We make pipe inspection equipment and sell it through dealers to drainage contractors and water companies. They need a wheeled, steerable camera crawler for larger sewers, to run on our existing drum and surface controller.

1. Drive in 500 to 900 mm pipes. In DN 600 to DN 750 the operator must be able to bring the lens to the pipe's axis from the surface, with a full stroke in 15 s or less. The camera must hold its height with the power off.
2. Travel at 20 m/min. Climb 10 degrees while dragging 300 m of tether, which we take as 60 N. Turn on the spot in a chamber.
3. Carry a colour camera with 10x optical zoom that sees the whole pipe wall and swings through at least 240 degrees. The main light must give at least 700 lm.
4. Work, not merely survive, under 100 m of water, to IP68, in sewage and grit. Warn the operator of a leak.
5. Take our 7 mm tether: 48 V, 150 W continuous at the crawler, RS-485 and one balanced video pair. The crawler is lowered down manholes on this tether, and its conductors must not carry the weight.
6. Weigh no more than 30 kg, ready to work.
7. Carry a locating transmitter that our 512 Hz receivers can find from the street.
8. Dealers must be able to change wheels, light and camera with hand keys, without opening a sealed space.
9. We plan 120 a year, at a build cost of 9,000 euros or less.
10. We have a machine shop with brazing and an assembly room. Regular suppliers do castings, sheet metal, plastics and rubber moulding, gear cutting, heat treatment, plating, anodising, cable sets and circuit boards.

---

**What the pipe asks**

Everything starts from where the wheels touch a round pipe. I choose twin 7 x 1.75 inch tyres, 177 mm across and 44 wide, centred 91 and 143 mm from the middle. The crawler is then 2 x (143 + 22) = 330 mm wide over the tyres. In DN 600 the rounded tread of the outer tyres, 34 mm in radius, puts the pipe's axis at sqrt((300 - 34)² - 143²) + 34 = 258 mm above the wheels' floor line. In DN 750 the axis stands at about 344. So the lens must travel 86 mm. With the inner tyres alone the crawler would sit deeper, the lens would have to reach about 363, and the stance would be narrower.

Depth decides what goes into the tyres. Air at 2.5 bar gauge shrinks to 3.5 / 11 = 32% of its volume at 100 m, and foam crushes the same way. Solid tyres of tread rubber would flex less and grip less. I keep a stock tyre and tube and pump in unfoamed polyurethane, which cures under 2.5 bar. Each bead is pressed to its flange by at least 0.25 x pi x (53² - 46.1²) = 537 N. At a friction of 0.3 two beads hold 16 N m, against a peak of 12 N m for a whole side. The price is about 0.4 kg a tyre, and a worn tyre is scrapped with its fill.

**Driving four wheels from two motors**

I take the weight as 28 kg, or 275 N. The slope asks 275 x (sin 10° + 0.035) + 60 = 117 N, or 5.2 N m a side at a radius of 88.5 mm. Turning on the spot at a friction of 0.7 asks 0.7 x 275 x 0.094 = 18 N m of yaw. Over a mean track of 234 mm that is 77 N, or 6.8 N m a side.

Four motors would crowd the hull, and a chain would need a tensioner inside a sealed case. I lay two 32 mm, 50 W gearmotors side by side, 33 mm between axes, in a bay 70 wide. Each gives 4.1 N m and turns its front axle through a 20:40 bevel pair, for 7.8 N m rated and 12 peak. Three 50-tooth idlers carry the drive to the rear axle between 38-tooth gears. Four meshes keep both wheels turning the same way.

If one axle has all the grip, its key bears 7.8 N m / 7.5 mm / (8 x 2 mm) = 65 MPa, and 100 at peak. Each 15 mm axle runs in two 6002 bearings 19 mm apart. With the crawler rocking on two of its outer tyres, the outer bearing sees 138 x 105.5 / 19 = 766 N, well inside its static rating of about 2,850 N. Axles are 420 stainless, hardened where seals and bearings run.

The hull is milled from aluminium and anodised, with its bearing seats and pin holes masked. Brass would put weight at axle height, where it helps grip and steadies a raised camera. But with about a litre of metal in the hull it would add 5.5 kg and bring the crawler to 33.5 kg, 3.5 over the limit. The stainless screws are set in barrier paste, because sewage would otherwise eat the aluminium threads. A casting would need a pattern and a porosity check for only 120 a year. The stainless lid is 8 mm thick over the bay with its register, so water bends it to about 0.7 x 0.98 x (70 / 8)² = 53 MPa.

**Raising the lens and keeping it level**

A telescopic mast would put sliding seals in grit. A parallelogram needs only pivots and keeps the camera level. Links of 150 mm, working from 13 to 66 degrees, rise 150 x (0.914 - 0.225) = 103 mm. Links of 120 would give 83, which is too little. A riser sets the camera 75 mm above the tube, so the lens runs from 251 to 355 mm.

About 8.5 kg rides on the links. Over the crank's 117 degrees (2.04 rad) the mean torque is 83 N x 0.103 / 2.04 = 4.2 N m, and I estimate 5.9 at worst. A small gearhead can't give that directly, and it would need a brake. So a 0.8 N m motor in the tube turns a Tr 8 x 1.5 screw, which draws a rack over an 18-tooth pinion. The ratio is 2 pi x 9 / 1.5 = 37.7. At an efficiency of 0.3 that makes 9 N m, and I rate it at 8. The screw's lead angle is under 4 degrees. It would run back only at a friction below 0.07, and greased bronze on steel has about 0.1, so it holds without power. At the 11 N m limit the teeth carry 11 / 0.009 = 1,220 N, hence case-hardened 16MnCr5. Links and cranks are 7075 aluminium. The couplers are stainless.

**Camera and light**

The zoom block sets the size of the camera module, a 31 mm slice of a 74 mm ball. It hangs in a fork and pans 135 degrees each way. The fork rotates without end, with a slip ring for power, bus and video. Both axes use a 0.28 N m motor, geared 16:40 to 0.6 N m. Water pushes the 15 mm rotate shaft inward with 0.98 x 177 = 173 N, so it runs in a preloaded pair of angular contact bearings. If its lip seal bears on 1.5 mm at a friction of 0.3, it drags about 0.16 N m.

Eight LEDs at 333 mA surround the camera's barrel. The barrel plugs into the ring, which shortens the overhang. A collar with its own O-ring keeps the ring sealed while the camera is off.

**One coupling, few tools**

Nose lead, tether, riser and ring share one plug: 22 mm across, with nine contacts, an O-ring and a clocking pin. Two identical clamp halves draw its sloped flanges together. The camera has a larger flange on the same principle.

The cost aim settles the processes. There are 16 rim halves to a crawler, 1,920 a year, so they alone earn an injection mould. The metal parts, and two in acetal, are turned, milled and hobbed from bar and plate, without moulds or patterns. The posts are nickel-brazed in a vacuum furnace, and whether the shop has one is still to be asked; if not, a heat treater with such a furnace can do it. Motors, bevel gears, bearings, screws and optics are bought.

**Leads, building and service**

A 6 mm armoured lead runs from the nose plug to the tube. As the lift folds, its slack rolls into a slot under the tube. The transmitter coil is bonded to the hull's lid under an acetal cover. Two steel lanyards, 495 mm from eye to eye, take the pull between a clamp on the tether and the rear cap, and the tether between them is left slack.

Axles and gears go into the hull first, then covers, seals, motors, board and end caps. The hull is filled with dry gas, and a change in its pressure warns of a leak. The lift is built as a cartridge and slid into the tube. Riser, ring and camera clamp on, and the wheels and the tether clamp go on last. One M6 screw frees a twin wheel. Four tie bolts hold each filled rim together off its hub.

**Check against the brief**

- Pipes: met by geometry. The lens reaches the axis from DN 600 to DN 750, with 7 mm to spare at the bottom and 11 at the top. In a 500 pipe it stays 55 mm above the axis, in a 900 pipe 70 below.
- Stroke: met, 117 / 12 = about 10 s. Holding without power: met by the screw.
- Speed: met on a flat floor, where 40.5 rpm gives 22.5 m/min. In a 500 pipe the tyres roll on their shoulders, at a radius of 80.5 mm, and it drops to 20.5. A motor's tolerance can use up that 2.5%, so it must be timed there, and a faster gearhead fitted if it misses.
- Slope and drag: torque met, 5.2 of 7.8 N m. The tyres need a friction of 0.40, where a brass hull would need 0.36, so grip on slime is to be tested. Ballast up to 30 kg would only bring the need to 0.38; beyond that the tread must change.
- Turning on the spot: not shown. It takes 6.8 of 7.8 N m at a guessed friction, and at full depth the axle seals add about 0.3. The 12 N m peak covers short turns; longer ones need a trial on rough concrete, and pauses if the motors run too hot.
- Camera: met, 10x zoom, 270 degrees of pan and endless rotation. Light: estimated at 850 lm, to be tested.
- 100 m and IP68: to be tested. The shaft seals are rated at 10 bar and see 9.8, so they have almost no margin: seals of a higher rating must be found, and their wear in grit tested. Leak warning: met. Hull, tube, ring and camera have sensors; the ring's sits on its LED board and is wired to the bus. Nose post and riser have none, so both are potted solid before their caps go on, and no water can gather there unseen. A failed lead then takes its nose post with it.
- Supply: on the slope the drives take about 83 W and everything else 32, so 115 W before converter losses: met. A turn on the spot takes 109 + 32 = 141 W, which leaves 9 for those losses. At full depth the axle seals take about 5 of these, so the software must stop the lift during a turn, which frees 9 more. The 7 mm gland, RS-485 and balanced video are fitted, but have yet to run on the existing controller.
- Load off the conductors: to be tested. The lanyards keep the tether slack between clamp and crawler, but the clamp's grip on it needs a pull test with at least 275 N, and a longer clamp if it slips.
- Mass: met. About 24.2 kg plus 3.4 kg of tyre fill is 27.6 kg, and with leads and potting I count 28.
- Balance: met without the weight of brass. Lowered, the lens stands 150 x (0.974 - 0.407) = 85 mm further forward than raised. The 8.5 kg on the links then lies about 170 mm ahead of the middle of the wheelbase, and the other 19.5 kg about over the middle. That puts the centre of gravity 8.5 x 170 / 28 = 52 mm forward, 42 short of the front axle. Nose down on 10 degrees, at a height of about 130 mm, it moves 130 x tan 10° = 23 mm further and is still 19 short. With the lens raised it lies 26 mm forward and about 160 high, and the same slope shifts it by 28.
- Transmitter: 512 Hz fitted, range to be tested.
- Changes with hand keys: met for wheels, light and camera. The armoured lead is soldered and potted, so it is a workshop job.
- Cost: not costed; quotes must be set against the 9,000 euros before release. Moulded rims, the shared coupling, untooled machining and stock drives serve it.

design.py (build123d, millimetres) builds the pieces and their assembly, and ends with product, the parts list, where each made piece names the folder of its shop programs. Its other words: bodies: what moves as one, the first standing still; joins: how the copies of a body hold; joints: a tree, each at 0 in the pose drawn; loops: pins that close a linkage; couples: gears, screws, belts and cables; rolls: how it runs on the floor; cables: drawn only; order: each copy with the way it comes from, and how far; show: about six seconds of the product at work; along: threaded on before the wire is fixed; yearly: how many are made in a year; spec: the ratings, loads, sizes and flows of such a product; drives: what moves each axis; tools: tool points with their payload. Part 1 of 5:

FILE: design.py
"""Tethered drain inspection crawler: aluminium tractor, twin wheels with filled tyres, powered elevator, ring light, pan-and-rotate camera."""

from functools import cache
from math import acos, asin, atan2, cos, degrees, dist, hypot, pi, radians, sin, sqrt, tan

from build123d import *


# Fasteners and seals
PITCH = {2: 0.4, 2.5: 0.45, 3: 0.5, 4: 0.7, 5: 0.8, 6: 1.0}  # ISO 261, coarse
CLEARANCE = {2: 2.4, 2.5: 2.9, 3: 3.4, 4: 4.5, 5: 5.5, 6: 6.6}  # ISO 273, medium
CAP_HEAD = {2: (3.8, 1.5), 2.5: (4.5, 2), 3: (5.5, 2.5), 4: (7, 3), 5: (8.5, 4), 6: (10, 5)}  # ISO 4762: head, key
SUNK_HEAD = 2.24  # ISO 10642, times the thread
DRILL_POINT = 140
EDGE_BREAK = 0.3  # on the cut edges that a hand or a cable meets
CORD, GROOVE_W, GROOVE_DEPTH = 1.5, 2, 1.15  # O-rings
SEAL_LAND = 2.6  # from an opening to the middle of its groove
BEARINGS = {"688": (8, 16, 5, 10.6), "7902": (15, 28, 7, 19.2), "6002": (15, 32, 9, 20.5)}  # bore, outside, width, inner ring
SEAT_FITS = {"688": 0.02, "7902": -0.01, "6002": 0.01}  # bonded, N7 and H7
SEATS = {name: (outside + SEAT_FITS[name], width) for name, (_, outside, width, _) in BEARINGS.items()}  # housings: diameter, depth
JOURNAL = 0.006  # k5 bearing seats stand so much over size
PRESS, BOND = 0.02, 0.04  # the hole of a pressed dowel is so much under size; the play of a bonded seat

# Wheels
TYRE_D, TYRE_W, TREAD_DEPTH, TREAD_DROP, TREAD_REPEATS = 177, 44, 3, 8, 15  # 7 x 1.75 inch
TYRE_RIB = (60, 1.6, 0.6)  # on each side wall: radius, width, height
BEAD_W, INNER_TUBE_T = 4.5, 1
WHEELBASE, TRACKS = 188, (91, 143)
RIM_SEAT_R, RIM_LIP_R, RIM_HALF_W, RIM_WALL, VALVE_ANGLE, VALVE_SLOT = 45, 53, 20, 3, 60, 9
RIM_DISC, RIM_SCREW_R, RIM_SCREWS = 5, 17, 6  # for a filling pressure of 2.5 bar in the tyre
RIM_TIE_R, RIM_TIES = 34, 4  # bolts that hold the halves of a filled wheel together off its hub, 500 N each
HUB_START, HUB_SPIGOT_D, HUB_FLANGE_D, HUB_FLANGE_T, HUB_WAIST_D, HUB_WEB, HUB_SLOT, HUB_WASHER = 69, 22, 46, 10, 28, 5, 4.5, 1.8
AXLE_Z, AXLE_X = TYRE_D / 2, WHEELBASE / 2

# Hull, about the middle of the axles
HULL_L, HULL_W, HULL_H, HULL_R, HULL_END_R, HULL_TAPER = 264, 104, 84, 62, 51, 24
BAY_X, BAY_W, BAY_FLOOR, BAY_R, TUNNEL_H, TUNNEL_W = (-88, 74), 70, -25, 10, 50, 64
LID_X, LID_W, LID_T, LID_REGISTER, LID_SINK = (-98, 94), 95, 3, 5, (7.5, 0.8)
LID_SCREWS = [(x, y) for x in (-88, -2, 84) for y in (-43.5, 43.5)]
CAP_D, CAP_T, CAP_REGISTER, CAP_BOSS_D, CAP_BORE_DEPTH, CAP_EDGE = 100, 10, 4, 50, 4.2, 3
CAP_SCREWS = [(0, 44), (33, 27), (33, -27), (0, -44), (-33, -27), (-33, 27)]  # up, across
SOCKET_RISE, SOCKET_REACH = 12.5, 33.5
EYES, FILL_PORT = [(-21, -22), (-21, 22)], (-20.5, 0)  # up, across
SONDE_X, SONDE_W, SONDE_H, SONDE_EDGE, SONDE_SCREWS, SONDE_GRIP = (-114, 84), 28, 8.5, 1, [(-107, 0), (60, 0)], 5.5
COIL_X, COIL_W, COIL_H, COIL_LEAD_X, COIL_LEAD_D = (-95, 50), 15, 6.5, -82, 8
LID_SEAT = HULL_H / 2 - LID_T

# Drive train, outward from the centre plane
SPUR_MODULE, AXLE_TEETH, IDLER_TEETH, SPUR_W = 1, 38, 50, 8
GEAR_FLOOR, GEAR_ROOM, IDLER_PIN_D, IDLER_PIN_L, IDLER_BUSH_D = 42, 1.6, 8, 20, 12
COVER_T, COVER_BOSS_D, COVER_BOSS_H, AXLE_SEAL, BEARING_RELIEF = 5, 38, 16.5, (15, 21, 3), (26, 0.4)
COVER_CORNERS, COVER_SCREW_GAP, COVER_END_SCREW = [(56, 32, 60), (110, 26.5, 8), (122, 18, 4)], 6.2, (28.5, 35)
AXLE_D, AXLE_END, AXLE_TAIL, AXLE_COLLAR_D, DRIVE_PIN_AT = 15, 90, 20, 20, 72
GEAR_KEY, BEVEL_CLIP = (5, 8, 3, 2.3), (12, 23, 1.3)  # DIN 6885 B: width, length, depth in the shaft and in the hub; DIN 6799: groove, outside, thickness
GEAR_BOSS_D = 19  # bears on the inner ring of its bearing
BEVEL_MODULE, BEVEL_TEETH, BEVEL_FACE, BEVEL_FRONT = 1, (20, 40), 6, 23.5
MOTOR_Y, MOTOR_FACE, MOTOR_L, MOTOR_PILOT_D, MOTOR_PCD, MOTOR_FLAT = 16.5, 54, 120, 18, 26, 3
NEEDLE, PINION_BOSS_D = (10, 14, 15), 18  # the needle bearing that takes the pinion's side load: bore, outside, width
BRACKET_T, BRACKET_TOP, BRACKET_PAD, PAD_X, BRACKET_FOOT, FOOT_T = 6, 19, -18, 36, 18, 5
BRACKET_SCREWS = [(65, y) for y in (-29.3, 0, 29.3)]
BOARD_T, BOARD_X, BOARD_W = 1.6, (-78, 62), 62
BOARD_SCREWS = [(-72, -18), (-72, 18), (57, -MOTOR_Y), (57, MOTOR_Y)]
BOARD_PLUGS = {"tether": (-77, 0), "left motor": (-64, 21), "right motor": (-64, -21), "sonde": (-54, 0), "accessory": (56, 0)}  # mouths of the sockets
IDLER_X = [k * SPUR_MODULE * IDLER_TEETH for k in (1, 0, -1)]
INNER_SEAT = GEAR_FLOOR - BEARINGS["6002"][2]
GEAR_MID = (GEAR_FLOOR + HULL_W / 2) / 2
BEVEL_KEY_AT = (BEVEL_FRONT + INNER_SEAT) / 2

# Accessory socket, about the plane where plug and socket meet
NOSE_L, PLUG_D, PLUG_L, PLUG_SEAL_AT, SOCKET_DEPTH = 5, 22, 16, -2.5, 17  # the short stroke of the seal and the room under the plug keep the trapped air below 45 N
CLOCK_PIN_R, CLOCK_PIN_D, CLOCK_PIN_L, CLOCK_PIN_OUT = 13, 2, 10, 6  # the pin finds its hole 2 mm before the contacts meet
INSERT_D, INSERT_L, INSERT_GAP, CONTACTS, CONTACT_L, SKIRT_D, WIRE_WAY_D = 14, 8, 0.2, 9, 4, 18, 11
FLANGE, CAMERA_FLANGE, FLANGE_T, FLANGE_SLOPE = (30, 34), (49, 52), 2.5, 15  # neck and rim of the flanges that a clamp draws together
CLAMP_W, CLAMP_SLIT, CLAMP_SCREW_L = 10, 2, 16
CLAMP, CAMERA_CLAMP = (FLANGE, 50, 4, 20.5, 8.5), (CAMERA_FLANGE, 63, 3, 28.5, 8)  # flanges, outside; thread, radius and seat of the screws
POST_D, POST_BORE, POST_FLAT, POST_AXIS, NECK_D, TENON_D, TENON_L = 33, 16, 12, 24, 22, 14, 4.5
POST_CAP_H, NOSE_POST, RISER_POST, RISER_LIFT, RISER_REACH = 7, (-12, 38), (-16, 90), 75, 38
HOSE_D, HOSE_GUARD_D, HOSE_RISE, HOSE_ANGLE = 6, 9, 21, 30
GLAND_THREAD, GLAND_L, GLAND_NOSE, GLAND_SEAL_L, GLAND_SQUEEZE = (14, 1), 7, 2, 5, 0.8  # a hollow screw squeezes a rubber bush on to the cable
HOSE_SEAL_AT, HOSE_MOUTH_D, HOSE_WAY_D = 4, 14.4, 8  # floor of the bush from the axis of the nose post

# Elevator base, from the top of the hull
BASE_X, BASE_H, BASE_PLATE, RAIL_Y, TAIL_Y, SLOT_Y = (-203, 209), 20, 8.5, 29, 39, 14.5
BASE_WAIST, BASE_NOSE, BASE_NOTCH, BASE_EYE, BASE_TROUGH = (-112, -96), (190, 9), (-176, 22), (-125, 19), (21, BASE_H - BASE_PLATE)
BASE_SCREWS, BASE_SINK = [(-108, -24.5), (-108, 24.5), (88, -21.5), (88, 21.5)], 1
BASE_BOSSES, BASE_BOSS_R, BOSS_BORE, BOSS_GRIP = [(100, -24.5), (100, 24.5)], 10, 12, 12
BASE_HOLES, TROUGH_HOLES = [(-116, -24.5), (-116, 24.5)], [(-169, -9), (-169, 9)]
HOSE_SLOT = (110, 14)
BASE_PRONG_R = 0.5  # the corners beside the nose post

# Linkage
PIVOT_X, PIVOT_Z, PIVOT_SPAN = -192.5, 12, 147
LINK_L, LINK_MID, LINK_W, LINK_T = 150, 78, 20, 8
LINK_ANGLE, LINK_RANGE = 58.5, (13, 66)  # from just clear of the base to 15 degrees short of the crank's dead centre; the lens rises from 251 to 355
CRANK_L, CRANK_W, CRANK_AT, CRANK_Y, CRANK_WEB, COUPLER_L, COUPLER_W = 36, 18, (-68, -7.5), 22, 5, 36, 16
PIVOT_D, PIVOT_HEAD_D, PIVOT_HEAD_H, PIVOT_THREAD_L, BUSH_D, BUSH_FLANGE = 8, 13, 3, 7, 10, 1
BAR_SCREWS, BAR_GRIP = (27, 125), 2.8

# Tube, forward from the upper rear pivot
TUBE_D, TUBE_Z, TUBE_FLAT, FLAT_Z, TUBE_SEAM = 50, (-131, 190), 21, (-114, 160), 176
FACETS = [(FLAT_Z[0], -82), (-54, -14)]  # no deeper than the flats, to leave a wall round the lift drive
TUBE_BORE, TUBE_BORE_END, TUBE_SEAM_EDGE = 39, 23, 0.2
LOOP_Z, LOOP_W, LOOP_ROOF, LOOP_RISE, LOOP_WALL = (58, 158), 12, 21.5, 9.5, 2.5  # the hose's slack rolls into a slot in the underside, which keeps it in the centre plane
GALLERY, GALLERY_D, GALLERY_MOUTH, GALLERY_AT = (-8, -11), 6, (-2.5, -3.5), 162  # the lift's lead passes beside that slot
TUBE_THREAD, TUBE_SPIGOT_D, TUBE_SPIGOT_L, TUBE_FLANGE, TUBE_SCREW_R = 41, 34, 15, 3.5, 21

# Lift drive: a lead screw draws a round rack over a pinion on the crank shaft
LIFT_MODULE, LIFT_TEETH, LIFT_FACE, LIFT_HUB, LIFT_HUB_D, LIFT_HEX, LIFT_HEX_TURN = 1, 18, 15, 10.6, 12, 8.5, 8
RACK_D, RACK_RISE, RACK_TEETH, RACK_STOP = 25, 5.5, 7, -88.6  # the floor of its bore stops the rack above the range, and the motor plate the nut below it, each by 3 degrees of the crank
RACK_CENTRED = 240 - LIFT_HEX_TURN  # where the crank points when the middle tooth of the rack stands over the pinion
SCREW_D, SCREW_LEAD, SCREW_RISE, SCREW_Z, SCREW_SOCKET_L = 8, 1.5, 8, (-107, -37.8), 12  # Tr 8 x 1.5, which locks itself
NUT_D, NUT_L, NUT_FLANGE, NUT_SCREWS = 10.2, 9, (22, 3.5), [(0, -8), (0, 8)]
THRUST, SCREW_WEB, SCREW_BUSH_D = (6, 14, 5), 4, 8  # a thrust bearing on each side of the carrier's web: bore, outside, height
CARRIER_Z, MOTOR_PLATE_T, LIFT_MOTOR_L, LIFT_PILOT_D, LIFT_PCD = (-98, -38.3), 4, 56, 11, 17
CARRIER_SCREWS, CARRIER_WAYS, CARRIER_WAY_W = [(-2, -13.5), (-2, 13.5)], [(3.5, -17), (3.5, 17)], 5
SENSOR_Y, SENSOR_TIP, MAGNET_D, MAGNET_W = 9.7, 8.2, 15, 3
SHAFT_D, SHAFT_FLATS, CRANK_BUSH_D = 8, 6, 12
AXIS_BOARD_D, AXIS_BOARD_SPAN, AXIS_BOARD_SLOT, LIFT_SPACER, LIFT_BOARD_TURN = 38, 32, (11, 5), 15, 50
AXIS_PLUGS, AXIS_PLUG_H = {"bus": (-7.3, -10), "head": (6.7, -9), "motor": (9.5, 3), "sensor": (-9.5, 3)}, 4.3
LIFT_PITCH_R, RACK_PITCH = LIFT_MODULE * LIFT_TEETH / 2, pi * LIFT_MODULE

# Ring light, forward from the riser's socket
RING_D, RING_BACK, RING_SEAM, RING_FACE, RING_NOSE, RING_EDGE = 136, 8, 12.5, 38, 56, 4
RING_HUB_R, RING_BLEND, LEDS, LED_R, WINDOW_D, WINDOW_SEAT = (37, 31), 2, 8, 51, 25, 34.5
RING_ROOM_D, RING_ROOM, RING_SEAT, OPTIC_D, RING_SCREW_R = 118, 21, 14, 16, 64.3
RING_BOARD_D, RING_BOARD_SCREW_R, RING_CHANNEL = (62, 116), 39, (12, 23, 4.5)
RING_PLUG_R, RING_CHANNEL_FLOOR = 37, 1
RING_SENSOR, RING_SENSOR_AT = (3, 1), (0, 38)  # humidity sensor on the LED board: width, height; up, across
COLLAR_D, COLLAR_SLOPE, COLLAR_SEAL_D = (46.4, 53.5), 30, 50.5  # a collar with an O-ring shuts the camera's socket off from the room of the LEDs
LAMP_WAY_D, LAMP_WAY_AT, LAMP_WAY_L = 1.5, 16.2, 8.5  # the lamp lead passes under that O-ring
AIR_ROOM_D, AIR_ROOM_Z = 54, (24, 47)  # keeps the air that the camera's barrel traps below 45 N

# Camera, forward from the ring's nose
CAMERA_D, CAMERA_NECK_D, CAMERA_SEAM, PAN_AT = 68, 63, 26, 104
PURGE_AT, PURGE_SEAT, PURGE_SPOT_D = 14, 29, 12.5  # under the housing: the port for the leak test and the fill of dry nitrogen
BARREL_D, BARREL_L, BARREL_BORE, BARREL_FLOOR, BARREL_NOSE_L, BARREL_KEY = 46, 41.5, 41, 5.5, 7.5, (0, 11.8)
HEAD_Z, HEAD_FLANGE_D, HEAD_FLANGE_T, HEAD_SCREW_R, ROLL_SEATS = (5, 36.5), 59, 3, 25, (23, 24)
INDEX_R, INDEX_D, INDEX_Z, INDEX_MAGNET, INDEX_MAGNET_R = 16.7, 3, (2, 28), (4, 2), 20.5  # a Hall switch and a magnet mark the upright
ROLL_D, ROLL_Z, ROLL_BORE, ROLL_SEAT_D, ROLL_FLATS, ROLL_SCREW_AT = 15, (6, 49), 5.5, 12, 10.2, 45.5
FINE_MODULE, FINE_W, PINION_TEETH, PAN_IDLER_TEETH, HEAD_TEETH = 0.5, 4, 16, 32, 40
ROLL_PLATE_T, ROLL_GEAR_AT, CAMERA_SPACER, SLIP_RING_D, SLIP_RING_L = 2.5, 11.4, 33, 12.5, 20
SMALL_MOTOR_D, SMALL_MOTOR_L, SMALL_MOTOR_EARS, SMALL_FLANGE, PINION_AT = 12, 28, 17, 1.5, 9
FORK_GAP, FORK_BACK, FORK_BACK_W, CHEEK, CHEEK_START = 32, 66, 18, 21, 37
CHEEK_SCREWS, CHEEK_GRIP = [(-45, -20), (-45, 20), (-10, -20), (-10, 20), (20, 0)], 2.5  # from the pan axis
CHEEK_ROOM, CHEEK_ROOM_W, CHEEK_ROOM_H, CHEEK_BOSS, PAN_MOTOR_SEAT = -62, 25, 8.2, 24, 14
MODULE_D, MODULE_H, LENS_AT, LENS_D, LENS_NOSE_W = 74, 31, 35, 18, 25
LAMP_FLOOR, LAMP_Y, LAMP_NOTCH_H, LAMP_NOTCH_R, LAMP_WINDOW = 22, 21, 23, 3.5, (14, 1.5)
BEZEL_T, BEZEL_R, BEZEL_HOLE_D, BEZEL_SCREWS = 2, 28, 12, [(-8.4, 24), (8.4, 24)]  # up, across
MODULE_BORE, MODULE_ROOF, MODULE_LID_T, MODULE_SCREW_R, MODULE_SCREWS, LAMP_D = 48, 10, 2, 28.5, 5, 11
PAN_RANGE, PAN_STOP_R, PAN_TRACK, PAN_TANG, ZOOM_EARS = 135, 20, 3, 3, [(0, -14), (0, 14)]
ROLL_MOTOR_R = FINE_MODULE * (PINION_TEETH + HEAD_TEETH) / 2
PAN_IDLER_X = [-FINE_MODULE * ((HEAD_TEETH + PAN_IDLER_TEETH) / 2 + k * PAN_IDLER_TEETH) for k in (0, 1)]
PAN_MOTOR_X = PAN_IDLER_X[1] - FINE_MODULE * (PAN_IDLER_TEETH + PINION_TEETH) / 2
PAN_GEAR_AT = CHEEK_BOSS + 0.5

# Tether end
YOKE_D, YOKE_BODY, SWIVEL_AT, SWIVEL_ANGLE, TONGUE_W, TONGUE_L = 50, (6, 14), 32, 8, 26, 10.5
SWIVEL_RANGE, SWIVEL_STOP_L = (-20, 45), 9  # flats on the lugs stop the back-shell: its tip stays off the floor, and the tether bends at six diameters or more
SHELL_D, SHELL_L, SHELL_SPIGOT_D, SHELL_SPIGOT_L, PORT_AT = 36, 56, 18, 12, 44
BOOT_L, BOOT_TIP_D, GRUB_AT, GRUB_L = 81, 13, 6, 10
TETHER_D, SPRING_D, LANYARD_D = 7, 10, 3.5
ROPE_EYE_R, ROPE_EYE_L, FERRULE_D, FERRULE_L = 11, 42, 8, 14
ROPE_EYE_SWING = 70  # the lanyard's eye on the tether clamp points towards the tractor
TETHER_WAY_D, TETHER_BEND_D, TETHER_BEND_L, RELIEF_BORE = 8, 10, 20, 6.4  # the clamp squeezes the tether by 9%
RELIEF_AT, RELIEF_HEADING, RELIEF_L, RELIEF_W, RELIEF_T = (-468, 276), 50, 54, 26, (7, 17)
RELIEF_SCREWS, RELIEF_EYE, RELIEF_GRIP, RELIEF_EDGE = [(x, y) for x in (-6, 9) for y in (-8.5, 8.5)], -18, 3.5, 1.5
RELIEF_HOLE, RELIEF_HOLE_D, RELIEF_NOSE, RELIEF_SLOPE = (11, 12), 4, 13, 35


def polar(radius, angle, centre=(0, 0)):
    return centre[0] + radius * cos(radians(angle)), centre[1] + radius * sin(radians(angle))


def bearing_of(a, b):
    return degrees(atan2(b[1] - a[1], b[0] - a[0]))


def meet(a, from_a, b, from_b):
    """The point at these distances from a and b, on the right of the way from a to b."""
    span = dist(a, b)
    return polar(from_a, bearing_of(a, b) - degrees(acos((from_a**2 + span**2 - from_b**2) / (2 * from_a * span))), a)


def ring_of(radius, count, start=0):
    return [polar(radius, start + 360 * k / count) for k in range(count)]


def crank_angle(link_angle):
    """Where the crank points when the links stand at this angle."""
    return bearing_of(CRANK_AT, meet(CRANK_AT, CRANK_L, polar(LINK_MID - LINK_L, link_angle), COUPLER_L)) % 360


def facing(point, normal, x_dir):
    return Location(Plane(origin=point, x_dir=x_dir, z_dir=normal))


def trace(corners):
    """Runs (start, end, middle or None) round corners. A third number rounds the corner, or chamfers it if negative; a fourth reaches it on an arc of that radius."""
    runs, cuts = [], []
    for k, corner in enumerate(corners):
        before, here, after = (Vector(*corners[(k + step) % len(corners)][:2]) for step in (-1, 0, 1))
        size = corner[2] if len(corner) > 2 else 0
        back, on = (before - here).normalized(), (after - here).normalized()
        half = radians(back.get_angle(on)) / 2
        reach = size / tan(half) if size > 0 else -size
        middle = here + (back + on).normalized() * (size / sin(half) - size) if size > 0 else None
        cuts.append((here + back * reach, here + on * reach, middle))
    for k, (start, end, middle) in enumerate(cuts):
        last, bulge = cuts[k - 1][1], None
        if len(corners[k]) > 3:
            chord, radius = start - last, corners[k][3]
            bulge = (last + start) / 2 + chord.cross(Vector(0, 0, 1)).normalized() * (radius - sqrt(radius**2 - chord.length**2 / 4))
        runs += [(last, start, bulge), (start, end, middle)]
    return [run for run in runs if (run[1] - run[0]).length > 1e-6]


def outline(corners):
    """A sketch through the corners."""
    with BuildSketch() as sketch:
        with BuildLine():
            for start, end, middle in trace(corners):
                Line(start, end) if middle is None else ThreePointArc(start, middle, end)
        make_face()
    return sketch.sketch


def section(corners):
    """The half section (radius, height) of a round piece."""
    return Plane.XZ * outline(corners)


def both_sides(corners):
    """Half an outline, completed by its mirror image in x."""
    return corners + [(c[0], -c[1], *c[2:]) for c in reversed(corners) if c[1]]


def panel(span, width, radius, grow=0):
    """Corners of a rounded rectangle that runs from span[0] to span[1]."""
    return both_sides([(span[1] + grow, width / 2 + grow, radius + grow), (span[0] - grow, width / 2 + grow, radius + grow)])


def gland(diameter, at):
    """Corners of the groove for an O-ring that seals in a bore of this diameter, in rising order."""
    land, root = diameter / 2 - 0.02, diameter / 2 - GROOVE_DEPTH
    return [(land, at - GROOVE_W / 2), (root, at - GROOVE_W / 2), (root, at + GROOVE_W / 2), (land, at + GROOVE_W / 2)]


def sleeve(bore, outside, low, high, edge=0):
    return [(bore / 2, low, -edge * bool(bore)), (outside / 2, low, -edge), (outside / 2, high, -edge), (bore / 2, high, -edge * bool(bore))]


@cache
def turned(corners):
    with BuildPart() as tool:
        revolve(section(list(corners)), Axis.Z)
    return tool.part


class Bore(BasePartObject):
    """A hole below the workplane, by its steps (diameter, depth), with a lead-in chamfer; it clears all that stands above its mouth up to above."""

    def __init__(self, *steps, lead=0, above=0, point=False):
        wall, top = [(0, above)], above
        for diameter, depth in steps:
            wall += [(diameter / 2, top), (diameter / 2, -depth)]
            top = -depth
        if lead:
            wall[1:2] = [(steps[0][0] / 2 + lead, above), (steps[0][0] / 2, above - lead)]
        wall.append((0, top - point * steps[-1][0] / 2 / tan(radians(DRILL_POINT / 2))))
        super().__init__(turned(tuple(wall)), mode=Mode.SUBTRACT)


class TappedHole(Bore):
    """A blind thread for a screw that goes in by this much, with room for the tap."""

    def __init__(self, thread, screw_depth):
        pitch = PITCH[thread]
        super().__init__((thread, screw_depth + 1.6 * pitch), (thread - pitch, screw_depth + 3.4 * pitch), point=True)


class SunkHole(BasePartObject):
    """A clearance hole for an ISO 10642 head."""

    def __init__(self, thread, depth):
        mouth, hole = SUNK_HEAD * thread / 2, CLEARANCE[thread] / 2
        super().__init__(turned(((0, 0), (mouth, 0), (hole, hole - mouth), (hole, -depth), (0, -depth))), mode=Mode.SUBTRACT)


def flank(radius, pitch_radius, teeth, backlash):
    """Half the angle that a 20 degree involute tooth spans at this radius."""
    involute = lambda r: tan(a := acos(min(pitch_radius * cos(radians(20)) / r, 1))) - a
    return degrees(pi / (2 * teeth) - backlash / (2 * pitch_radius) + involute(pitch_radius) - involute(radius))


def toothed(teeth, levels, phase=0):
    """A sketch of teeth whose flanks pass through levels (radius, half angle), from root to tip."""
    with BuildSketch() as sketch:
        with BuildLine():
            for k in range(teeth):
                middle, step = phase + 360 * k / teeth, 360 / teeth
                up, down = ([polar(r, middle + side * half) for r, half in levels] for side in (-1, 1))
                for points in (up, down):
                    ThreePointArc(*points[-3:])
                    if len(points) > 3:
                        Line(*points[:2])
                ThreePointArc(up[-1], polar(levels[-1][0], middle), down[-1])
                Line(down[0], polar(levels[0][0], middle + step - levels[0][1]))
        make_face()
    return sketch.sketch


def backlash_of(module):
    return 0.08 * module


def spur(module, teeth, backlash=None, tip=1):
    """A sketch of a spur gear, with a tooth on +x."""
    pitch = module * teeth / 2
    root, tip, base = pitch - 1.25 * module, pitch + tip * module, pitch * cos(radians(20))
    radii = [root, base, pitch, tip] if base > root + 0.2 * module else [root, pitch, tip]
    return toothed(teeth, [(r, flank(r, pitch, teeth, backlash or backlash_of(module))) for r in radii])


def gear_rim(module, teeth, low, width):
    """The two corners of a gear's blank at its tip circle."""
    return [(module * (teeth / 2 + 1), low), (module * (teeth / 2 + 1), low + width)]


def gaps(module, teeth):
    """A sketch of what the hob takes from a blank."""
    with BuildSketch() as sketch:
        Circle(module * (teeth / 2 + 2))
        add(spur(module, teeth, tip=1.1), mode=Mode.SUBTRACT)
    return sketch.sketch


def bevel(teeth, mate, depth, phase):
    """A sketch of a bevel gear's teeth, cut square to its axis at this depth below the cone's apex."""
    cone, distance = atan2(teeth, mate), BEVEL_MODULE * hypot(teeth, mate) / 2
    base = asin(sin(cone) * cos(radians(20)))
    involute = lambda g: acos(min(cos(g) / cos(base), 1)) / sin(base) - acos(min(tan(base) / tan(g), 1)) if g > base else 0
    angles = [cone + atan2(height * BEVEL_MODULE, distance) for height in (-1.25, 0, 0.95)]
    half = lambda g: degrees(pi / (2 * teeth) - 0.14 / teeth + involute(cone) - involute(g))
    return toothed(teeth, [(depth * tan(g), half(g)) for g in angles], phase)


def keyway(key, bore):
    """Corners of a hub's keyway on +x."""
    return panel((0, bore / 2 + key[3]), key[0], 0)


def drive_hole(length, width, radius):
    """Corners of the hole that takes a shaft's end with two flats."""
    return panel((-length / 2, length / 2), width, radius, 0.025)


def all_flats(sides, across, span):
    """A sketch of what a square or a hexagon takes off a shaft."""
    with BuildSketch(Plane.XY.offset(span[0])) as sketch:
        Circle(across)
        RegularPolygon(across / 2, sides, major_radius=False, rotation=45 * (sides == 4), mode=Mode.SUBTRACT)
    return sketch.sketch


def gear_window(grow=0):
    """A sketch that follows the gear train at the middle of the cover's O-ring, or so much outside it."""
    with BuildSketch() as sketch:
        with Locations([(x, 0) for x in IDLER_X]):
            Circle(IDLER_SEAL_R + grow)
        with Locations((-AXLE_X, 0), (AXLE_X, 0)):
            Circle(AXLE_SEAL_R + grow)
        fillet([v for v in sketch.vertices() if abs(v.Y) > 1], COVER_SCREW_GAP - grow)
    return sketch.sketch


def groove(shape):
    """A sketch of an O-ring's face groove; shape gives the line of the ring, grown by some amount."""
    with BuildSketch() as sketch:
        add(shape(GROOVE_W / 2))
        add(shape(-GROOVE_W / 2), mode=Mode.SUBTRACT)
    return sketch.sketch


def lid_line(grow=0):
    return outline(panel(BAY_X, BAY_W, BAY_R, SEAL_LAND + grow))


def tunnel(grow=0):
    return outline(panel((-TUNNEL_H / 2, TUNNEL_H / 2), TUNNEL_W, BAY_R, grow))


def cap_line(grow=0):
    return tunnel(SEAL_LAND + grow)


def cheek_room(grow=0):
    half = CHEEK_ROOM_W / 2 + grow
    return outline(both_sides([(half, half, half), (CHEEK_ROOM - grow, half, 5 + grow)]))


def cheek_line(grow=0):
    return cheek_room(SEAL_LAND - 0.4 + grow)


def ring_line(grow=0):
    with BuildSketch() as sketch:
        Circle(RING_ROOM_D / 2 + SEAL_LAND - 0.6 + grow)
    return sketch.sketch


def collar_line(grow=0):
    with BuildSketch() as sketch:
        Circle(COLLAR_SEAL_D / 2 + grow)
    return sketch.sketch


def laid_bore(line):
    """The bore of the O-ring that lies along this line, stretched by 0.5 to 2%."""
    return int(line().wire().length / (1.005 * pi) - CORD)


IDLER_SEAL_R, AXLE_SEAL_R = (SPUR_MODULE * teeth / 2 + GEAR_ROOM + SEAL_LAND for teeth in (IDLER_TEETH, AXLE_TEETH))
COVER_SCREWS = [(x * along, y * up) for along in (-1, 1) for up in (-1, 1) for x, y in (
    meet((0, 0), IDLER_SEAL_R + COVER_SCREW_GAP, (IDLER_X[0], 0), IDLER_SEAL_R + COVER_SCREW_GAP),
    meet((IDLER_X[0], 0), IDLER_SEAL_R + COVER_SCREW_GAP, (AXLE_X, 0), AXLE_SEAL_R + COVER_SCREW_GAP),
    polar(*COVER_END_SCREW, (AXLE_X, 0)))]


def flange(size, at=0, way=1):
    """Corners of a coupling's flange, from its face to its neck."""
    neck, rim = size
    return [(rim / 2, at, -0.3), (rim / 2, at + way * (FLANGE_T - (rim - neck) / 2 * tan(radians(FLANGE_SLOPE)))), (neck / 2, at + way * FLANGE_T)]


# Half sections that all sockets and all plugs share; the plug's skirt shrouds the contacts
NOSE_D, PLUG_FACE = FLANGE[0], CONTACT_L - PLUG_L
SOCKET_FACE, PLUG_TAIL, PLUG_SHOULDER = PLUG_FACE - INSERT_GAP, PLUG_FACE + INSERT_L, NOSE_L + 0.5
SOCKET_TAIL = SOCKET_FACE - INSERT_L
SOCKET = [(NOSE_D / 2, -PLUG_SHOULDER), *flange(FLANGE, way=-1)[::-1], (PLUG_D / 2, 0, -0.5), (PLUG_D / 2, -SOCKET_DEPTH), (INSERT_D / 2, -SOCKET_DEPTH), (INSERT_D / 2, SOCKET_TAIL), (WIRE_WAY_D / 2, SOCKET_TAIL)]
PLUG = [(WIRE_WAY_D / 2, PLUG_TAIL), (INSERT_D / 2, PLUG_TAIL), (INSERT_D / 2, PLUG_FACE), (SKIRT_D / 2, PLUG_FACE), (SKIRT_D / 2, -PLUG_L), (PLUG_D / 2 - 0.02, -PLUG_L, -0.8), *gland(PLUG_D, PLUG_SEAL_AT),
        (PLUG_D / 2 - 0.02, 0), *flange(FLANGE)]
CLOCK_HOLE_D, NECK_AT = CLOCK_PIN_D + 0.2, (FLANGE_T + PLUG_SHOULDER) / 2
GLAND_D, GLAND_AT = GLAND_THREAD[0] - GLAND_THREAD[1], GLAND_SEAL_L - GLAND_SQUEEZE
GLAND_THREAD_AT = GLAND_AT + GLAND_NOSE - 1.6 * GLAND_THREAD[1]


class ClockHole(Bore):
    """The hole that a clocking pin finds."""

    def __init__(self):
        super().__init__((CLOCK_HOLE_D, CLOCK_PIN_OUT + 0.5), point=True)


# Directions of the crawler, and workplanes within its pieces
AHEAD, BEHIND, LEFT, RIGHT, UP, DOWN = (1, 0, 0), (-1, 0, 0), (0, 1, 0), (0, -1, 0), (0, 0, 1), (0, 0, -1)
SIDES = (1, -1)
FLIP = Rot(180, 0, 0)


def sideways(side, y=0, x=0, z=0):
    """A workplane that looks out to the left (1) or right (-1), its x ahead."""
    return facing((x, side * y, z), (0, side, 0), AHEAD)


def lengthways(end, x=0, y=0, z=0):
    """A workplane that looks ahead (1) or behind (-1), its x up."""
    return facing((end * x, y, z), (end, 0, 0), UP)


def radial(angle, radius, z=0):
    """A workplane that looks away from a round piece's axis, its x along that axis."""
    return facing((*polar(radius, angle), z), (*polar(1, angle), 0), UP)


# ---------------------------------------------------------------- Tractor

HULL_SECTION = both_sides([(0, -HULL_L / 2), (HULL_END_R, -HULL_L / 2), (HULL_R, HULL_TAPER - HULL_L / 2)])


def make_hull():
    end = HULL_L / 2
    with BuildPart() as hull:
        revolve(Rot(Y=90) * section(HULL_SECTION), Axis.X)
        Box(HULL_L, HULL_W, HULL_H, mode=Mode.INTERSECT)
        extrude(Pos(Z=LID_SEAT) * outline(panel(LID_X, HULL_W, 0, 0.2)), LID_T, dir=UP, mode=Mode.SUBTRACT)
        extrude(Pos(Z=BRACKET_PAD) * outline(panel(BAY_X, BAY_W, BAY_R)), HULL_H, dir=UP, mode=Mode.SUBTRACT)  # motor bay
        extrude(Pos(Z=BAY_FLOOR) * outline(panel((BAY_X[0], PAD_X), BAY_W, BAY_R)), HULL_H, dir=UP, mode=Mode.SUBTRACT)
        extrude(Pos(Z=LID_SEAT) * groove(lid_line), GROOVE_DEPTH, dir=DOWN, mode=Mode.SUBTRACT)
        for way, bay_end in zip((-1, 1), BAY_X):  # tunnels from the ends to the bay
            face = lengthways(way, end)
            extrude(face * tunnel(), end - abs(bay_end) + 1.5, dir=(-way, 0, 0), mode=Mode.SUBTRACT)
            extrude(face * groove(cap_line), GROOVE_DEPTH, dir=(-way, 0, 0), mode=Mode.SUBTRACT)
            with Locations(face), Locations(CAP_SCREWS):
                TappedHole(4, 12 - CAP_T + CAP_BORE_DEPTH)
        for side in SIDES:  # gear cases
            face, wall = sideways(side, HULL_W / 2), GEAR_FLOOR - BAY_W / 2
            extrude(face * gear_window(-SEAL_LAND), HULL_W / 2 - GEAR_FLOOR, dir=(0, -side, 0), mode=Mode.SUBTRACT)
            extrude(face * groove(gear_window), GROOVE_DEPTH, dir=(0, -side, 0), mode=Mode.SUBTRACT)
            with Locations(face), Locations(COVER_SCREWS):
                TappedHole(3, 10 - COVER_T)
            with Locations(sideways(side, GEAR_FLOOR)):
                with Locations((-AXLE_X, 0), (AXLE_X, 0)):
                    Bore(SEATS["6002"], (BEARING_RELIEF[0], GEAR_FLOOR - TUNNEL_W / 2 + 1), lead=0.3)
                with Locations([(x, 0) for x in IDLER_X]):
                    Bore((IDLER_PIN_D, wall + 1), lead=0.3)
        with Locations([(x, y, LID_SEAT) for x, y in LID_SCREWS]):
            TappedHole(3, 8 - LID_T + LID_SINK[1])
        base_screw_depth = 30 - BASE_H + BASE_SINK
        with Locations([(x, y, HULL_H / 2) for x, y in BASE_SCREWS[:2]]):
            TappedHole(5, base_screw_depth)
        with Locations([(x, y, LID_SEAT) for x, y in BASE_SCREWS[2:]]):
            TappedHole(5, base_screw_depth - LID_T)
        with Locations([(x, y, HULL_H / 2) for x, y in BASE_BOSSES]):
            TappedHole(5, 20 - BOSS_GRIP)
        with Locations((*SONDE_SCREWS[0], HULL_H / 2)):
            TappedHole(3, 10 - SONDE_GRIP)
        with Locations([(x, y, BRACKET_PAD) for x, y in BRACKET_SCREWS]):
            TappedHole(4, 12 - FOOT_T)
        with Locations([(x, y, BAY_FLOOR) for x, y in BOARD_SCREWS[:2]]):
            TappedHole(3, 6)
    return hull.part


def make_lid():
    with BuildPart() as lid:
        extrude(outline(panel(LID_X, LID_W, 6)), LID_T, dir=UP)
        extrude(outline(panel(BAY_X, BAY_W, BAY_R, -0.2)), LID_REGISTER, dir=DOWN)  # register
        with Locations((0, 0, LID_T)):
            with Locations(LID_SCREWS):
                Bore(LID_SINK)
                with Locations((0, 0, -LID_SINK[1])):
                    SunkHole(3, LID_T)
            with Locations(BASE_SCREWS[2:]):
                Bore((CLEARANCE[5], LID_T))
            with Locations(SONDE_SCREWS[1]):
                TappedHole(3, 10 - SONDE_GRIP)
            with Locations((COIL_LEAD_X, 0)):
                Bore((COIL_LEAD_D, LID_T + LID_REGISTER))
    return lid.part


def make_gear_cover():
    half = COVER_CORNERS[::-1] + [(-x, y, r) for x, y, r in COVER_CORNERS]
    axles = [(-AXLE_X, 0), (AXLE_X, 0)]
    with BuildPart() as cover:
        extrude(outline(both_sides(half)), COVER_T, dir=UP)
        with BuildSketch():
            with Locations(axles):
                Circle(COVER_BOSS_D / 2)
        extrude(amount=COVER_BOSS_H)
        with Locations((0, 0, COVER_T)), Locations(COVER_SCREWS):
            SunkHole(3, COVER_T)
        with Locations((0, 0, COVER_BOSS_H)), Locations(axles):  # seat of the two lip seals
            Bore((AXLE_SEAL[1], 2 * AXLE_SEAL[2]), lead=0.5)
        with Locations(FLIP):
            with Locations(axles):  # bearing seat
                Bore(SEATS["6002"], (BEARING_RELIEF[0], SEATS["6002"][1] + BEARING_RELIEF[1]), (AXLE_D + 1, COVER_BOSS_H), lead=0.3)
            with Locations([(x, 0) for x in IDLER_X]):  # the idler pins locate the cover
                Bore((IDLER_PIN_D, 3.5), lead=0.3)
    return cover.part


CAP_NOSE = [(WIRE_WAY_D / 2, CAP_T - SOCKET_REACH), (CAP_BOSS_D / 2, CAP_T - SOCKET_REACH), (CAP_BOSS_D / 2, -PLUG_SHOULDER, -EDGE_BREAK), *SOCKET]


def end_cap():
    """The plate, register and accessory socket that both ends of the hull share."""
    with BuildPart() as cap:
        revolve(section([(0, 0), (CAP_D / 2, 0), (CAP_D / 2, CAP_T, -CAP_EDGE), (0, CAP_T)]), Axis.Z)
        Box(HULL_H, CAP_D + 2, 2 * CAP_T + 2, mode=Mode.INTERSECT)
        extrude(tunnel(-0.1), CAP_REGISTER, dir=DOWN)  # register
        with Locations((SOCKET_RISE, 0, SOCKET_REACH)):
            add(turned(tuple(CAP_NOSE)))
            Bore((WIRE_WAY_D, SOCKET_REACH + CAP_REGISTER))
            with Locations((CLOCK_PIN_R, 0)):
                ClockHole()
        with Locations((0, 0, CAP_T)), Locations(CAP_SCREWS):
            Bore((7.5, CAP_BORE_DEPTH), (CLEARANCE[4], CAP_T))
    return cap.part


def make_front_cap():
    with BuildPart() as cap:
        add(end_cap())
    return cap.part


def make_rear_cap():
    with BuildPart() as cap:
        add(end_cap())
        with Locations((0, 0, CAP_T)):
            with Locations(EYES):  # anchors of the lanyards
                TappedHole(6, 8)
            with Locations(FILL_PORT):  # the hull is filled with dry gas here
                Bore((5, CAP_T + CAP_REGISTER))
    return cap.part


AXLE_SEAT_D, AXLE_STUB_D, AXLE_TAIL_FIT = AXLE_D + JOURNAL, AXLE_D - 0.04, AXLE_D - 0.02
AXLE_COLLAR, AXLE_STUB, CLIP_GROOVE = (GEAR_MID + SPUR_W / 2, HULL_W / 2 - 0.1), HULL_W / 2 + BEARINGS["6002"][2], BEVEL_FRONT - BEVEL_CLIP[2] - 0.05
AXLE_BODY = [(AXLE_SEAT_D / 2, AXLE_COLLAR[0]), *[(AXLE_COLLAR_D / 2, y) for y in AXLE_COLLAR], (AXLE_SEAT_D / 2, AXLE_COLLAR[1]),
             (AXLE_SEAT_D / 2, AXLE_STUB), (AXLE_STUB_D / 2, AXLE_STUB), (AXLE_STUB_D / 2, AXLE_END, -0.8), (0, AXLE_END)]
REAR_AXLE = [(0, INNER_SEAT), (AXLE_SEAT_D / 2, INNER_SEAT, -0.5), *AXLE_BODY]
FRONT_AXLE = [(0, AXLE_TAIL), (AXLE_TAIL_FIT / 2, AXLE_TAIL, -0.5), (AXLE_TAIL_FIT / 2, CLIP_GROOVE), (BEVEL_CLIP[0] / 2, CLIP_GROOVE), (BEVEL_CLIP[0] / 2, BEVEL_FRONT),
              (AXLE_TAIL_FIT / 2, BEVEL_FRONT), (AXLE_TAIL_FIT / 2, INNER_SEAT), (AXLE_SEAT_D / 2, INNER_SEAT), *AXLE_BODY]


def key_seat(key, diameter, at):
    """A sketch of a key's seat, on the +x side of a shaft: the square-ended key bears on all its length."""
    with BuildSketch(Plane(radial(0, diameter / 2 - key[2], at))) as sketch:
        SlotCenterToCenter(key[1], key[0])
    return sketch.sketch


def axle(profile):
    with BuildPart() as shaft:
        revolve(section(profile), Axis.Z)
        extrude(key_seat(GEAR_KEY, AXLE_D, GEAR_MID - 0.5), AXLE_D / 2, mode=Mode.SUBTRACT)
        with Locations(radial(0, AXLE_D / 2, DRIVE_PIN_AT)):
            Bore((4, AXLE_D + 1), above=1)
        with Locations((0, 0, AXLE_END)):
            TappedHole(6, 16 - HUB_WEB - HUB_WASHER)
    return shaft.part


def make_front_axle():
    with BuildPart() as shaft:
        add(axle(FRONT_AXLE))
        extrude(key_seat(GEAR_KEY, AXLE_D, BEVEL_KEY_AT), GEAR_KEY[0], mode=Mode.SUBTRACT)
    return shaft.part


def make_rear_axle():
    with BuildPart() as shaft:
        add(axle(REAR_AXLE))
    return shaft.part


AXLE_GEAR = [(AXLE_D / 2 + 0.02, GEAR_FLOOR - GEAR_MID), (GEAR_BOSS_D / 2, GEAR_FLOOR - GEAR_MID), (GEAR_BOSS_D / 2, -SPUR_W / 2), *gear_rim(SPUR_MODULE, AXLE_TEETH, -SPUR_W / 2, SPUR_W), (AXLE_D / 2 + 0.02, SPUR_W / 2, -0.4)]
IDLER = [(IDLER_BUSH_D / 2, -SPUR_W / 2), *gear_rim(SPUR_MODULE, IDLER_TEETH, -SPUR_W / 2, SPUR_W), (IDLER_BUSH_D / 2, SPUR_W / 2, -0.4)]


def make_axle_gear():
    with BuildPart() as gear:
        revolve(section(AXLE_GEAR), Axis.Z)
        extrude(gaps(SPUR_MODULE, AXLE_TEETH), SPUR_W / 2, both=True, mode=Mode.SUBTRACT)
        extrude(outline(keyway(GEAR_KEY, AXLE_D)), SPUR_W, both=True, mode=Mode.SUBTRACT)
    return gear.part


def make_idler():
    with BuildPart() as gear:
        revolve(section(IDLER), Axis.Z)
        extrude(gaps(SPUR_MODULE, IDLER_TEETH), SPUR_W / 2, both=True, mode=Mode.SUBTRACT)
    return gear.part


IDLER_PIN_SEAT_D, IDLER_PIN_FIT, IDLER_PIN_STEP = IDLER_PIN_D + 0.03, IDLER_PIN_D - 0.04, 6.5  # pressed into its gear, the bush closes to 8 H7
IDLER_PIN = [(0, 0), (IDLER_PIN_SEAT_D / 2, 0, -0.5), (IDLER_PIN_SEAT_D / 2, IDLER_PIN_STEP), (IDLER_PIN_FIT / 2, IDLER_PIN_STEP), (IDLER_PIN_FIT / 2, IDLER_PIN_L, -0.8), (0, IDLER_PIN_L)]


def make_idler_pin():
    with BuildPart() as pin:
        revolve(section(IDLER_PIN), Axis.Z)
    return pin.part


def make_motor_bracket():
    width, front = BAY_W - 0.4, MOTOR_FACE + BRACKET_T
    with BuildPart() as bracket:
        extrude(Pos(Z=BRACKET_PAD) * outline(panel((MOTOR_FACE, front), width, 0)), BRACKET_TOP - BRACKET_PAD, dir=UP)
        extrude(Pos(Z=BRACKET_PAD) * outline(both_sides([(MOTOR_FACE + BRACKET_FOOT, width / 2, BAY_R - 2), (MOTOR_FACE, width / 2)])), FOOT_T, dir=UP)
        with BuildSketch(Plane.YZ.offset(front)):
            with Locations([(side * MOTOR_Y, 0) for side in SIDES]):
                Circle(PINION_BOSS_D / 2)
        extrude(amount=BRACKET_FOOT - BRACKET_T)
        with Locations([lengthways(1, MOTOR_FACE + BRACKET_FOOT, side * MOTOR_Y) for side in SIDES]):
            Bore((NEEDLE[1] - PRESS, BRACKET_FOOT), lead=0.3)
        with Locations([lengthways(-1, -MOTOR_FACE, side * MOTOR_Y) for side in SIDES]):
            Bore((MOTOR_PILOT_D, 2.2), lead=0.3)
        with Locations([lengthways(1, front, side * MOTOR_Y) for side in SIDES]), Locations(ring_of(MOTOR_PCD / 2, 4, 45)):  # 32 mm planetary gearhead: four M3 on a 26 circle
            SunkHole(3, BRACKET_T)
        with Locations([(x, y, BRACKET_PAD + FOOT_T) for x, y in BRACKET_SCREWS]):
            Bore((CLEARANCE[4], FOOT_T))
        with Locations([(x, y, BRACKET_TOP) for x, y in BOARD_SCREWS[2:]]):
            TappedHole(3, 6 - BOARD_T)
    return bracket.part


def make_sonde_cover():
    with BuildPart() as cover:
        extrude(outline(panel(SONDE_X, SONDE_W, SONDE_W / 2)), SONDE_H, dir=UP)
        fillet(cover.edges().group_by(Axis.Z)[-1], SONDE_EDGE)
        extrude(outline(panel(COIL_X, COIL_W, COIL_W / 2)), COIL_H, dir=UP, mode=Mode.SUBTRACT)  # bed of the coil
        with Locations((0, 0, SONDE_H)), Locations(SONDE_SCREWS):
            Bore((6.5, SONDE_H - SONDE_GRIP), (CLEARANCE[3], SONDE_H))
    return cover.part


def make_tractor_board():
    with BuildPart() as board:
        with BuildSketch():
            add(outline(panel(BOARD_X, BOARD_W, 0)))
            with Locations(BOARD_SCREWS):
                Circle(1.6, mode=Mode.SUBTRACT)
        extrude(amount=BOARD_T)
    return board.part


def clamp_section(size):
    """The flanks of its groove bear on the backs of the two flanges; lips and root stay clear."""
    (neck, rim), outside = size[:2]
    flank = [(radius, FLANGE_T - (radius - neck / 2) * tan(radians(FLANGE_SLOPE))) for radius in (neck / 2 + 0.2, rim / 2 + 0.2)]
    return both_sides([(outside / 2, CLAMP_W / 2, -0.5), (neck / 2 + 0.2, CLAMP_W / 2, -0.5), *flank])

def clamp_half(size):
    """Two of these, with a screw through each, make a clamp."""
    _, outside, thread, radius, seat = size
    with BuildPart() as clamp:
        revolve(section(clamp_section(size)), Axis.Z)
        split(bisect_by=Plane(sideways(1, CLAMP_SLIT / 2)))
        with Locations(sideways(1, seat, radius)):
            Bore((CAP_HEAD[thread][0] + 0.5, 0), (CLEARANCE[thread], seat), above=outside)
        with Locations(sideways(1, outside, -radius)):
            Bore((thread, outside))
    return clamp.part


def make_c_clamp():
    with BuildPart() as clamp:
        add(clamp_half(CLAMP))
    return clamp.part


def make_camera_clamp():
    with BuildPart() as clamp:
        add(clamp_half(CAMERA_CLAMP))
    return clamp.part


# ---------------------------------------------------------------- Wheels

HUB_FACES = (TRACKS[0] + RIM_DISC, TRACKS[1] - RIM_DISC)
HUB_END = TRACKS[1] + RIM_DISC
RIM_HOLES = ring_of(RIM_SCREW_R, RIM_SCREWS, 180 / RIM_SCREWS)
RIM_TIE_HOLES = ring_of(RIM_TIE_R, RIM_TIES, 180 / RIM_TIES)
HUB = [(AXLE_D / 2, HUB_START, -0.5), (HUB_SPIGOT_D / 2 - 0.1, HUB_START, -0.5), (HUB_SPIGOT_D / 2 - 0.1, HUB_FACES[0]), (HUB_FLANGE_D / 2, HUB_FACES[0], -0.5),
       (HUB_FLANGE_D / 2, HUB_FACES[0] + HUB_FLANGE_T), (HUB_WAIST_D / 2, HUB_FACES[0] + HUB_FLANGE_T), (HUB_WAIST_D / 2, HUB_FACES[1] - HUB_FLANGE_T),
       (HUB_FLANGE_D / 2, HUB_FACES[1] - HUB_FLANGE_T), (HUB_FLANGE_D / 2, HUB_FACES[1], -0.5), (HUB_SPIGOT_D / 2 - 0.1, HUB_FACES[1]), (HUB_SPIGOT_D / 2 - 0.1, HUB_END, -0.5),
       (6, HUB_END), (6, AXLE_END + HUB_WEB), (CLEARANCE[6] / 2, AXLE_END + HUB_WEB), (CLEARANCE[6] / 2, AXLE_END), (AXLE_D / 2, AXLE_END)]


def make_twin_hub():
    with BuildPart() as hub:
        revolve(section(HUB), Axis.Z)
        extrude(Pos(Z=HUB_START) * outline(panel((-HUB_SPIGOT_D, HUB_SPIGOT_D), HUB_SLOT, 0)), DRIVE_PIN_AT + 2.5 - HUB_START, dir=UP, mode=Mode.SUBTRACT)  # takes the drive pin
        with Locations((0, 0, HUB_FACES[1])), Locations(RIM_HOLES):
            Bore((5, HUB_FACES[1] - HUB_FACES[0]))
    return hub.part


RIM_FLARE = 1.5
RIM_DISH = [(RIM_LIP_R - 0.05, RIM_HALF_W, 1), (RIM_SEAT_R - RIM_WALL + 1.8, RIM_HALF_W, 3.5), (RIM_SEAT_R - RIM_WALL + 0.3, RIM_DISC, 2)]
RIM_HALF = [(HUB_SPIGOT_D / 2 + 0.05, 0), (RIM_SEAT_R, 0), (RIM_SEAT_R + RIM_FLARE, RIM_HALF_W - RIM_WALL, 1), (RIM_LIP_R, RIM_HALF_W - RIM_WALL), *RIM_DISH, (HUB_SPIGOT_D / 2, RIM_DISC)]


def valve_slot():
    with BuildPart() as slot:
        extrude(outline(panel((HUB_FLANGE_D / 2 + 1, RIM_LIP_R), VALVE_SLOT, 3)), RIM_DISC + 0.5, dir=UP, taper=3)
    return slot.part


def make_rim_half():
    with BuildPart() as rim:
        revolve(section(RIM_HALF), Axis.Z)
        add(valve_slot(), mode=Mode.SUBTRACT)
        with Locations((0, 0, RIM_DISC)):
            with Locations(RIM_HOLES):
                Bore((CLEARANCE[5], RIM_DISC))
            with Locations(RIM_TIE_HOLES):
                Bore((CLEARANCE[4], RIM_DISC))
    return rim.part


TREAD_BLOCKS = [(0, 0, 12.5, 12), (0, 17, 15, 14), (0, -17, 15, 14), (0.5, 0, 18, 6), (0.5, 8.6, 17, 6.5), (0.5, -8.6, 17, 6.5), (0.5, 20, 12, 9), (0.5, -20, 12, 9)]  # step, across, length, width
TYRE_CROWN, TYRE_HALF, BEAD_R, BEAD_AT = TYRE_D / 2 - TREAD_DEPTH, TYRE_W / 2 - 1, RIM_SEAT_R + 1.1, RIM_HALF_W - RIM_WALL + 0.2
TYRE_INSIDE = [(RIM_LIP_R + 2, BEAD_AT - BEAD_W), (RIM_LIP_R + 6, TYRE_HALF - 3, 3), (TYRE_CROWN - 9, TYRE_HALF - 3, 5), (TYRE_CROWN - 3.5, 6, 12)]


def make_tyre():
    crown, half, bead, lip = TYRE_CROWN, TYRE_HALF, BEAD_R, BEAD_AT
    at_rib, rib_w, rib_h = TYRE_RIB
    rib = [(at_rib + rib_w / 2, half), (at_rib + rib_w / 4, half + rib_h), (at_rib - rib_w / 4, half + rib_h), (at_rib - rib_w / 2, half)]
    casing = both_sides([(crown, 7, 22), (crown - 7, half, 7), *rib, (RIM_LIP_R + 2.5, half, 4), (RIM_LIP_R + 0.3, lip), (bead, lip, 1), (bead, lip - BEAD_W), *TYRE_INSIDE])
    edge, shoulder, root = TYRE_W / 2, TYRE_D / 2 - TREAD_DROP, crown - 16
    tread = [(root, -edge), (shoulder, -edge), (shoulder, edge, 0, (edge**2 + TREAD_DROP**2) / (2 * TREAD_DROP)), (root, edge), (root, half - 1), (crown - 9, half - 1), (crown - 2, 7),
             (crown - 2, -7), (crown - 9, 1 - half), (root, 1 - half)]
    with BuildPart() as repeat:
        for step, across, length, width in TREAD_BLOCKS:
            with BuildSketch(Plane(radial(step * 360 / TREAD_REPEATS, crown - 13, across))):
                add(outline(panel((-width / 2, width / 2), length, 0 if abs(across) > 10 else -2)))
        extrude(amount=14 + TREAD_DEPTH)
        revolve(section(tread), Axis.Z, mode=Mode.INTERSECT)
    with BuildPart() as tyre:
        revolve(section(casing), Axis.Z)
        with PolarLocations(0, TREAD_REPEATS, 90 / TREAD_REPEATS):
            add(repeat.part, clean=False)
    return tyre.part


VALVE_D, VALVE_BEND_R, VALVE_TIP, VALVE_THREAD = 6, 33, (28.5, 22), (7.7, 0.79, 6)  # ISO 4570 8V1: diameter, pitch, length
VALVE_END = facing((VALVE_TIP[0], 0, VALVE_TIP[1]), (VALVE_TIP[0] - VALVE_BEND_R, 0, VALVE_TIP[1]), LEFT)
VALVE_FOOT = 3  # how far the stem reaches into the tyre
INNER_TUBE = both_sides([(RIM_SEAT_R, 0), (BEAD_R, BEAD_AT - BEAD_W, 2), *TYRE_INSIDE])  # the fill presses it against rim, beads and casing


def inner_tube_room():
    """The half section inside the inner tube's wall."""
    with BuildSketch() as room:
        add(outline(INNER_TUBE))
        offset(amount=-INNER_TUBE_T)
    return Plane.XZ * room.sketch


def make_inner_tube():
    with BuildPart() as tube:
        revolve(section(INNER_TUBE), Axis.Z)
        revolve(inner_tube_room(), Axis.Z, mode=Mode.SUBTRACT)
        with Locations(radial(0, RIM_SEAT_R + VALVE_FOOT)):
            Bore((VALVE_D + BOND, VALVE_FOOT + INNER_TUBE_T))
    return tube.part


def make_tyre_fill():
    """Unfoamed polyurethane, 10 Shore A, cured in the inner tube. It holds no gas, so the tyre keeps its height and its grip on the rim at the rated depth"""
    with BuildPart() as fill:
        revolve(inner_tube_room(), Axis.Z)
        with Locations(radial(0, RIM_SEAT_R + VALVE_FOOT)):
            Bore((VALVE_D + BOND, VALVE_FOOT))
    return fill.part


def make_valve():
    with BuildPart() as valve:  # bent Schrader stem
        with BuildLine(Plane.XZ) as stem:
            FilletPolyline((RIM_SEAT_R + VALVE_FOOT, 0), (VALVE_BEND_R, 0), VALVE_TIP, radius=6)
        with BuildSketch(Plane(stem.wire() @ 0, z_dir=stem.wire() % 0)):
            Circle(VALVE_D / 2)
        sweep()
        with BuildSketch(Plane(VALVE_END)):
            Circle(VALVE_THREAD[0] / 2)
        extrude(amount=-VALVE_THREAD[2])
    return valve.part


def make_valve_cap():
    with BuildPart() as cap:
        revolve(section([(0, 0), (VALVE_THREAD[0] / 2, 0), (VALVE_THREAD[0] / 2, -VALVE_THREAD[2]), (4.8, -VALVE_THREAD[2]), (4.4, 4, 1.5), (0, 4)]), Axis.Z)
    return cap.part


# ---------------------------------------------------------------- Elevator

NOSE_POST_X = HULL_L / 2 + SOCKET_REACH + POST_AXIS
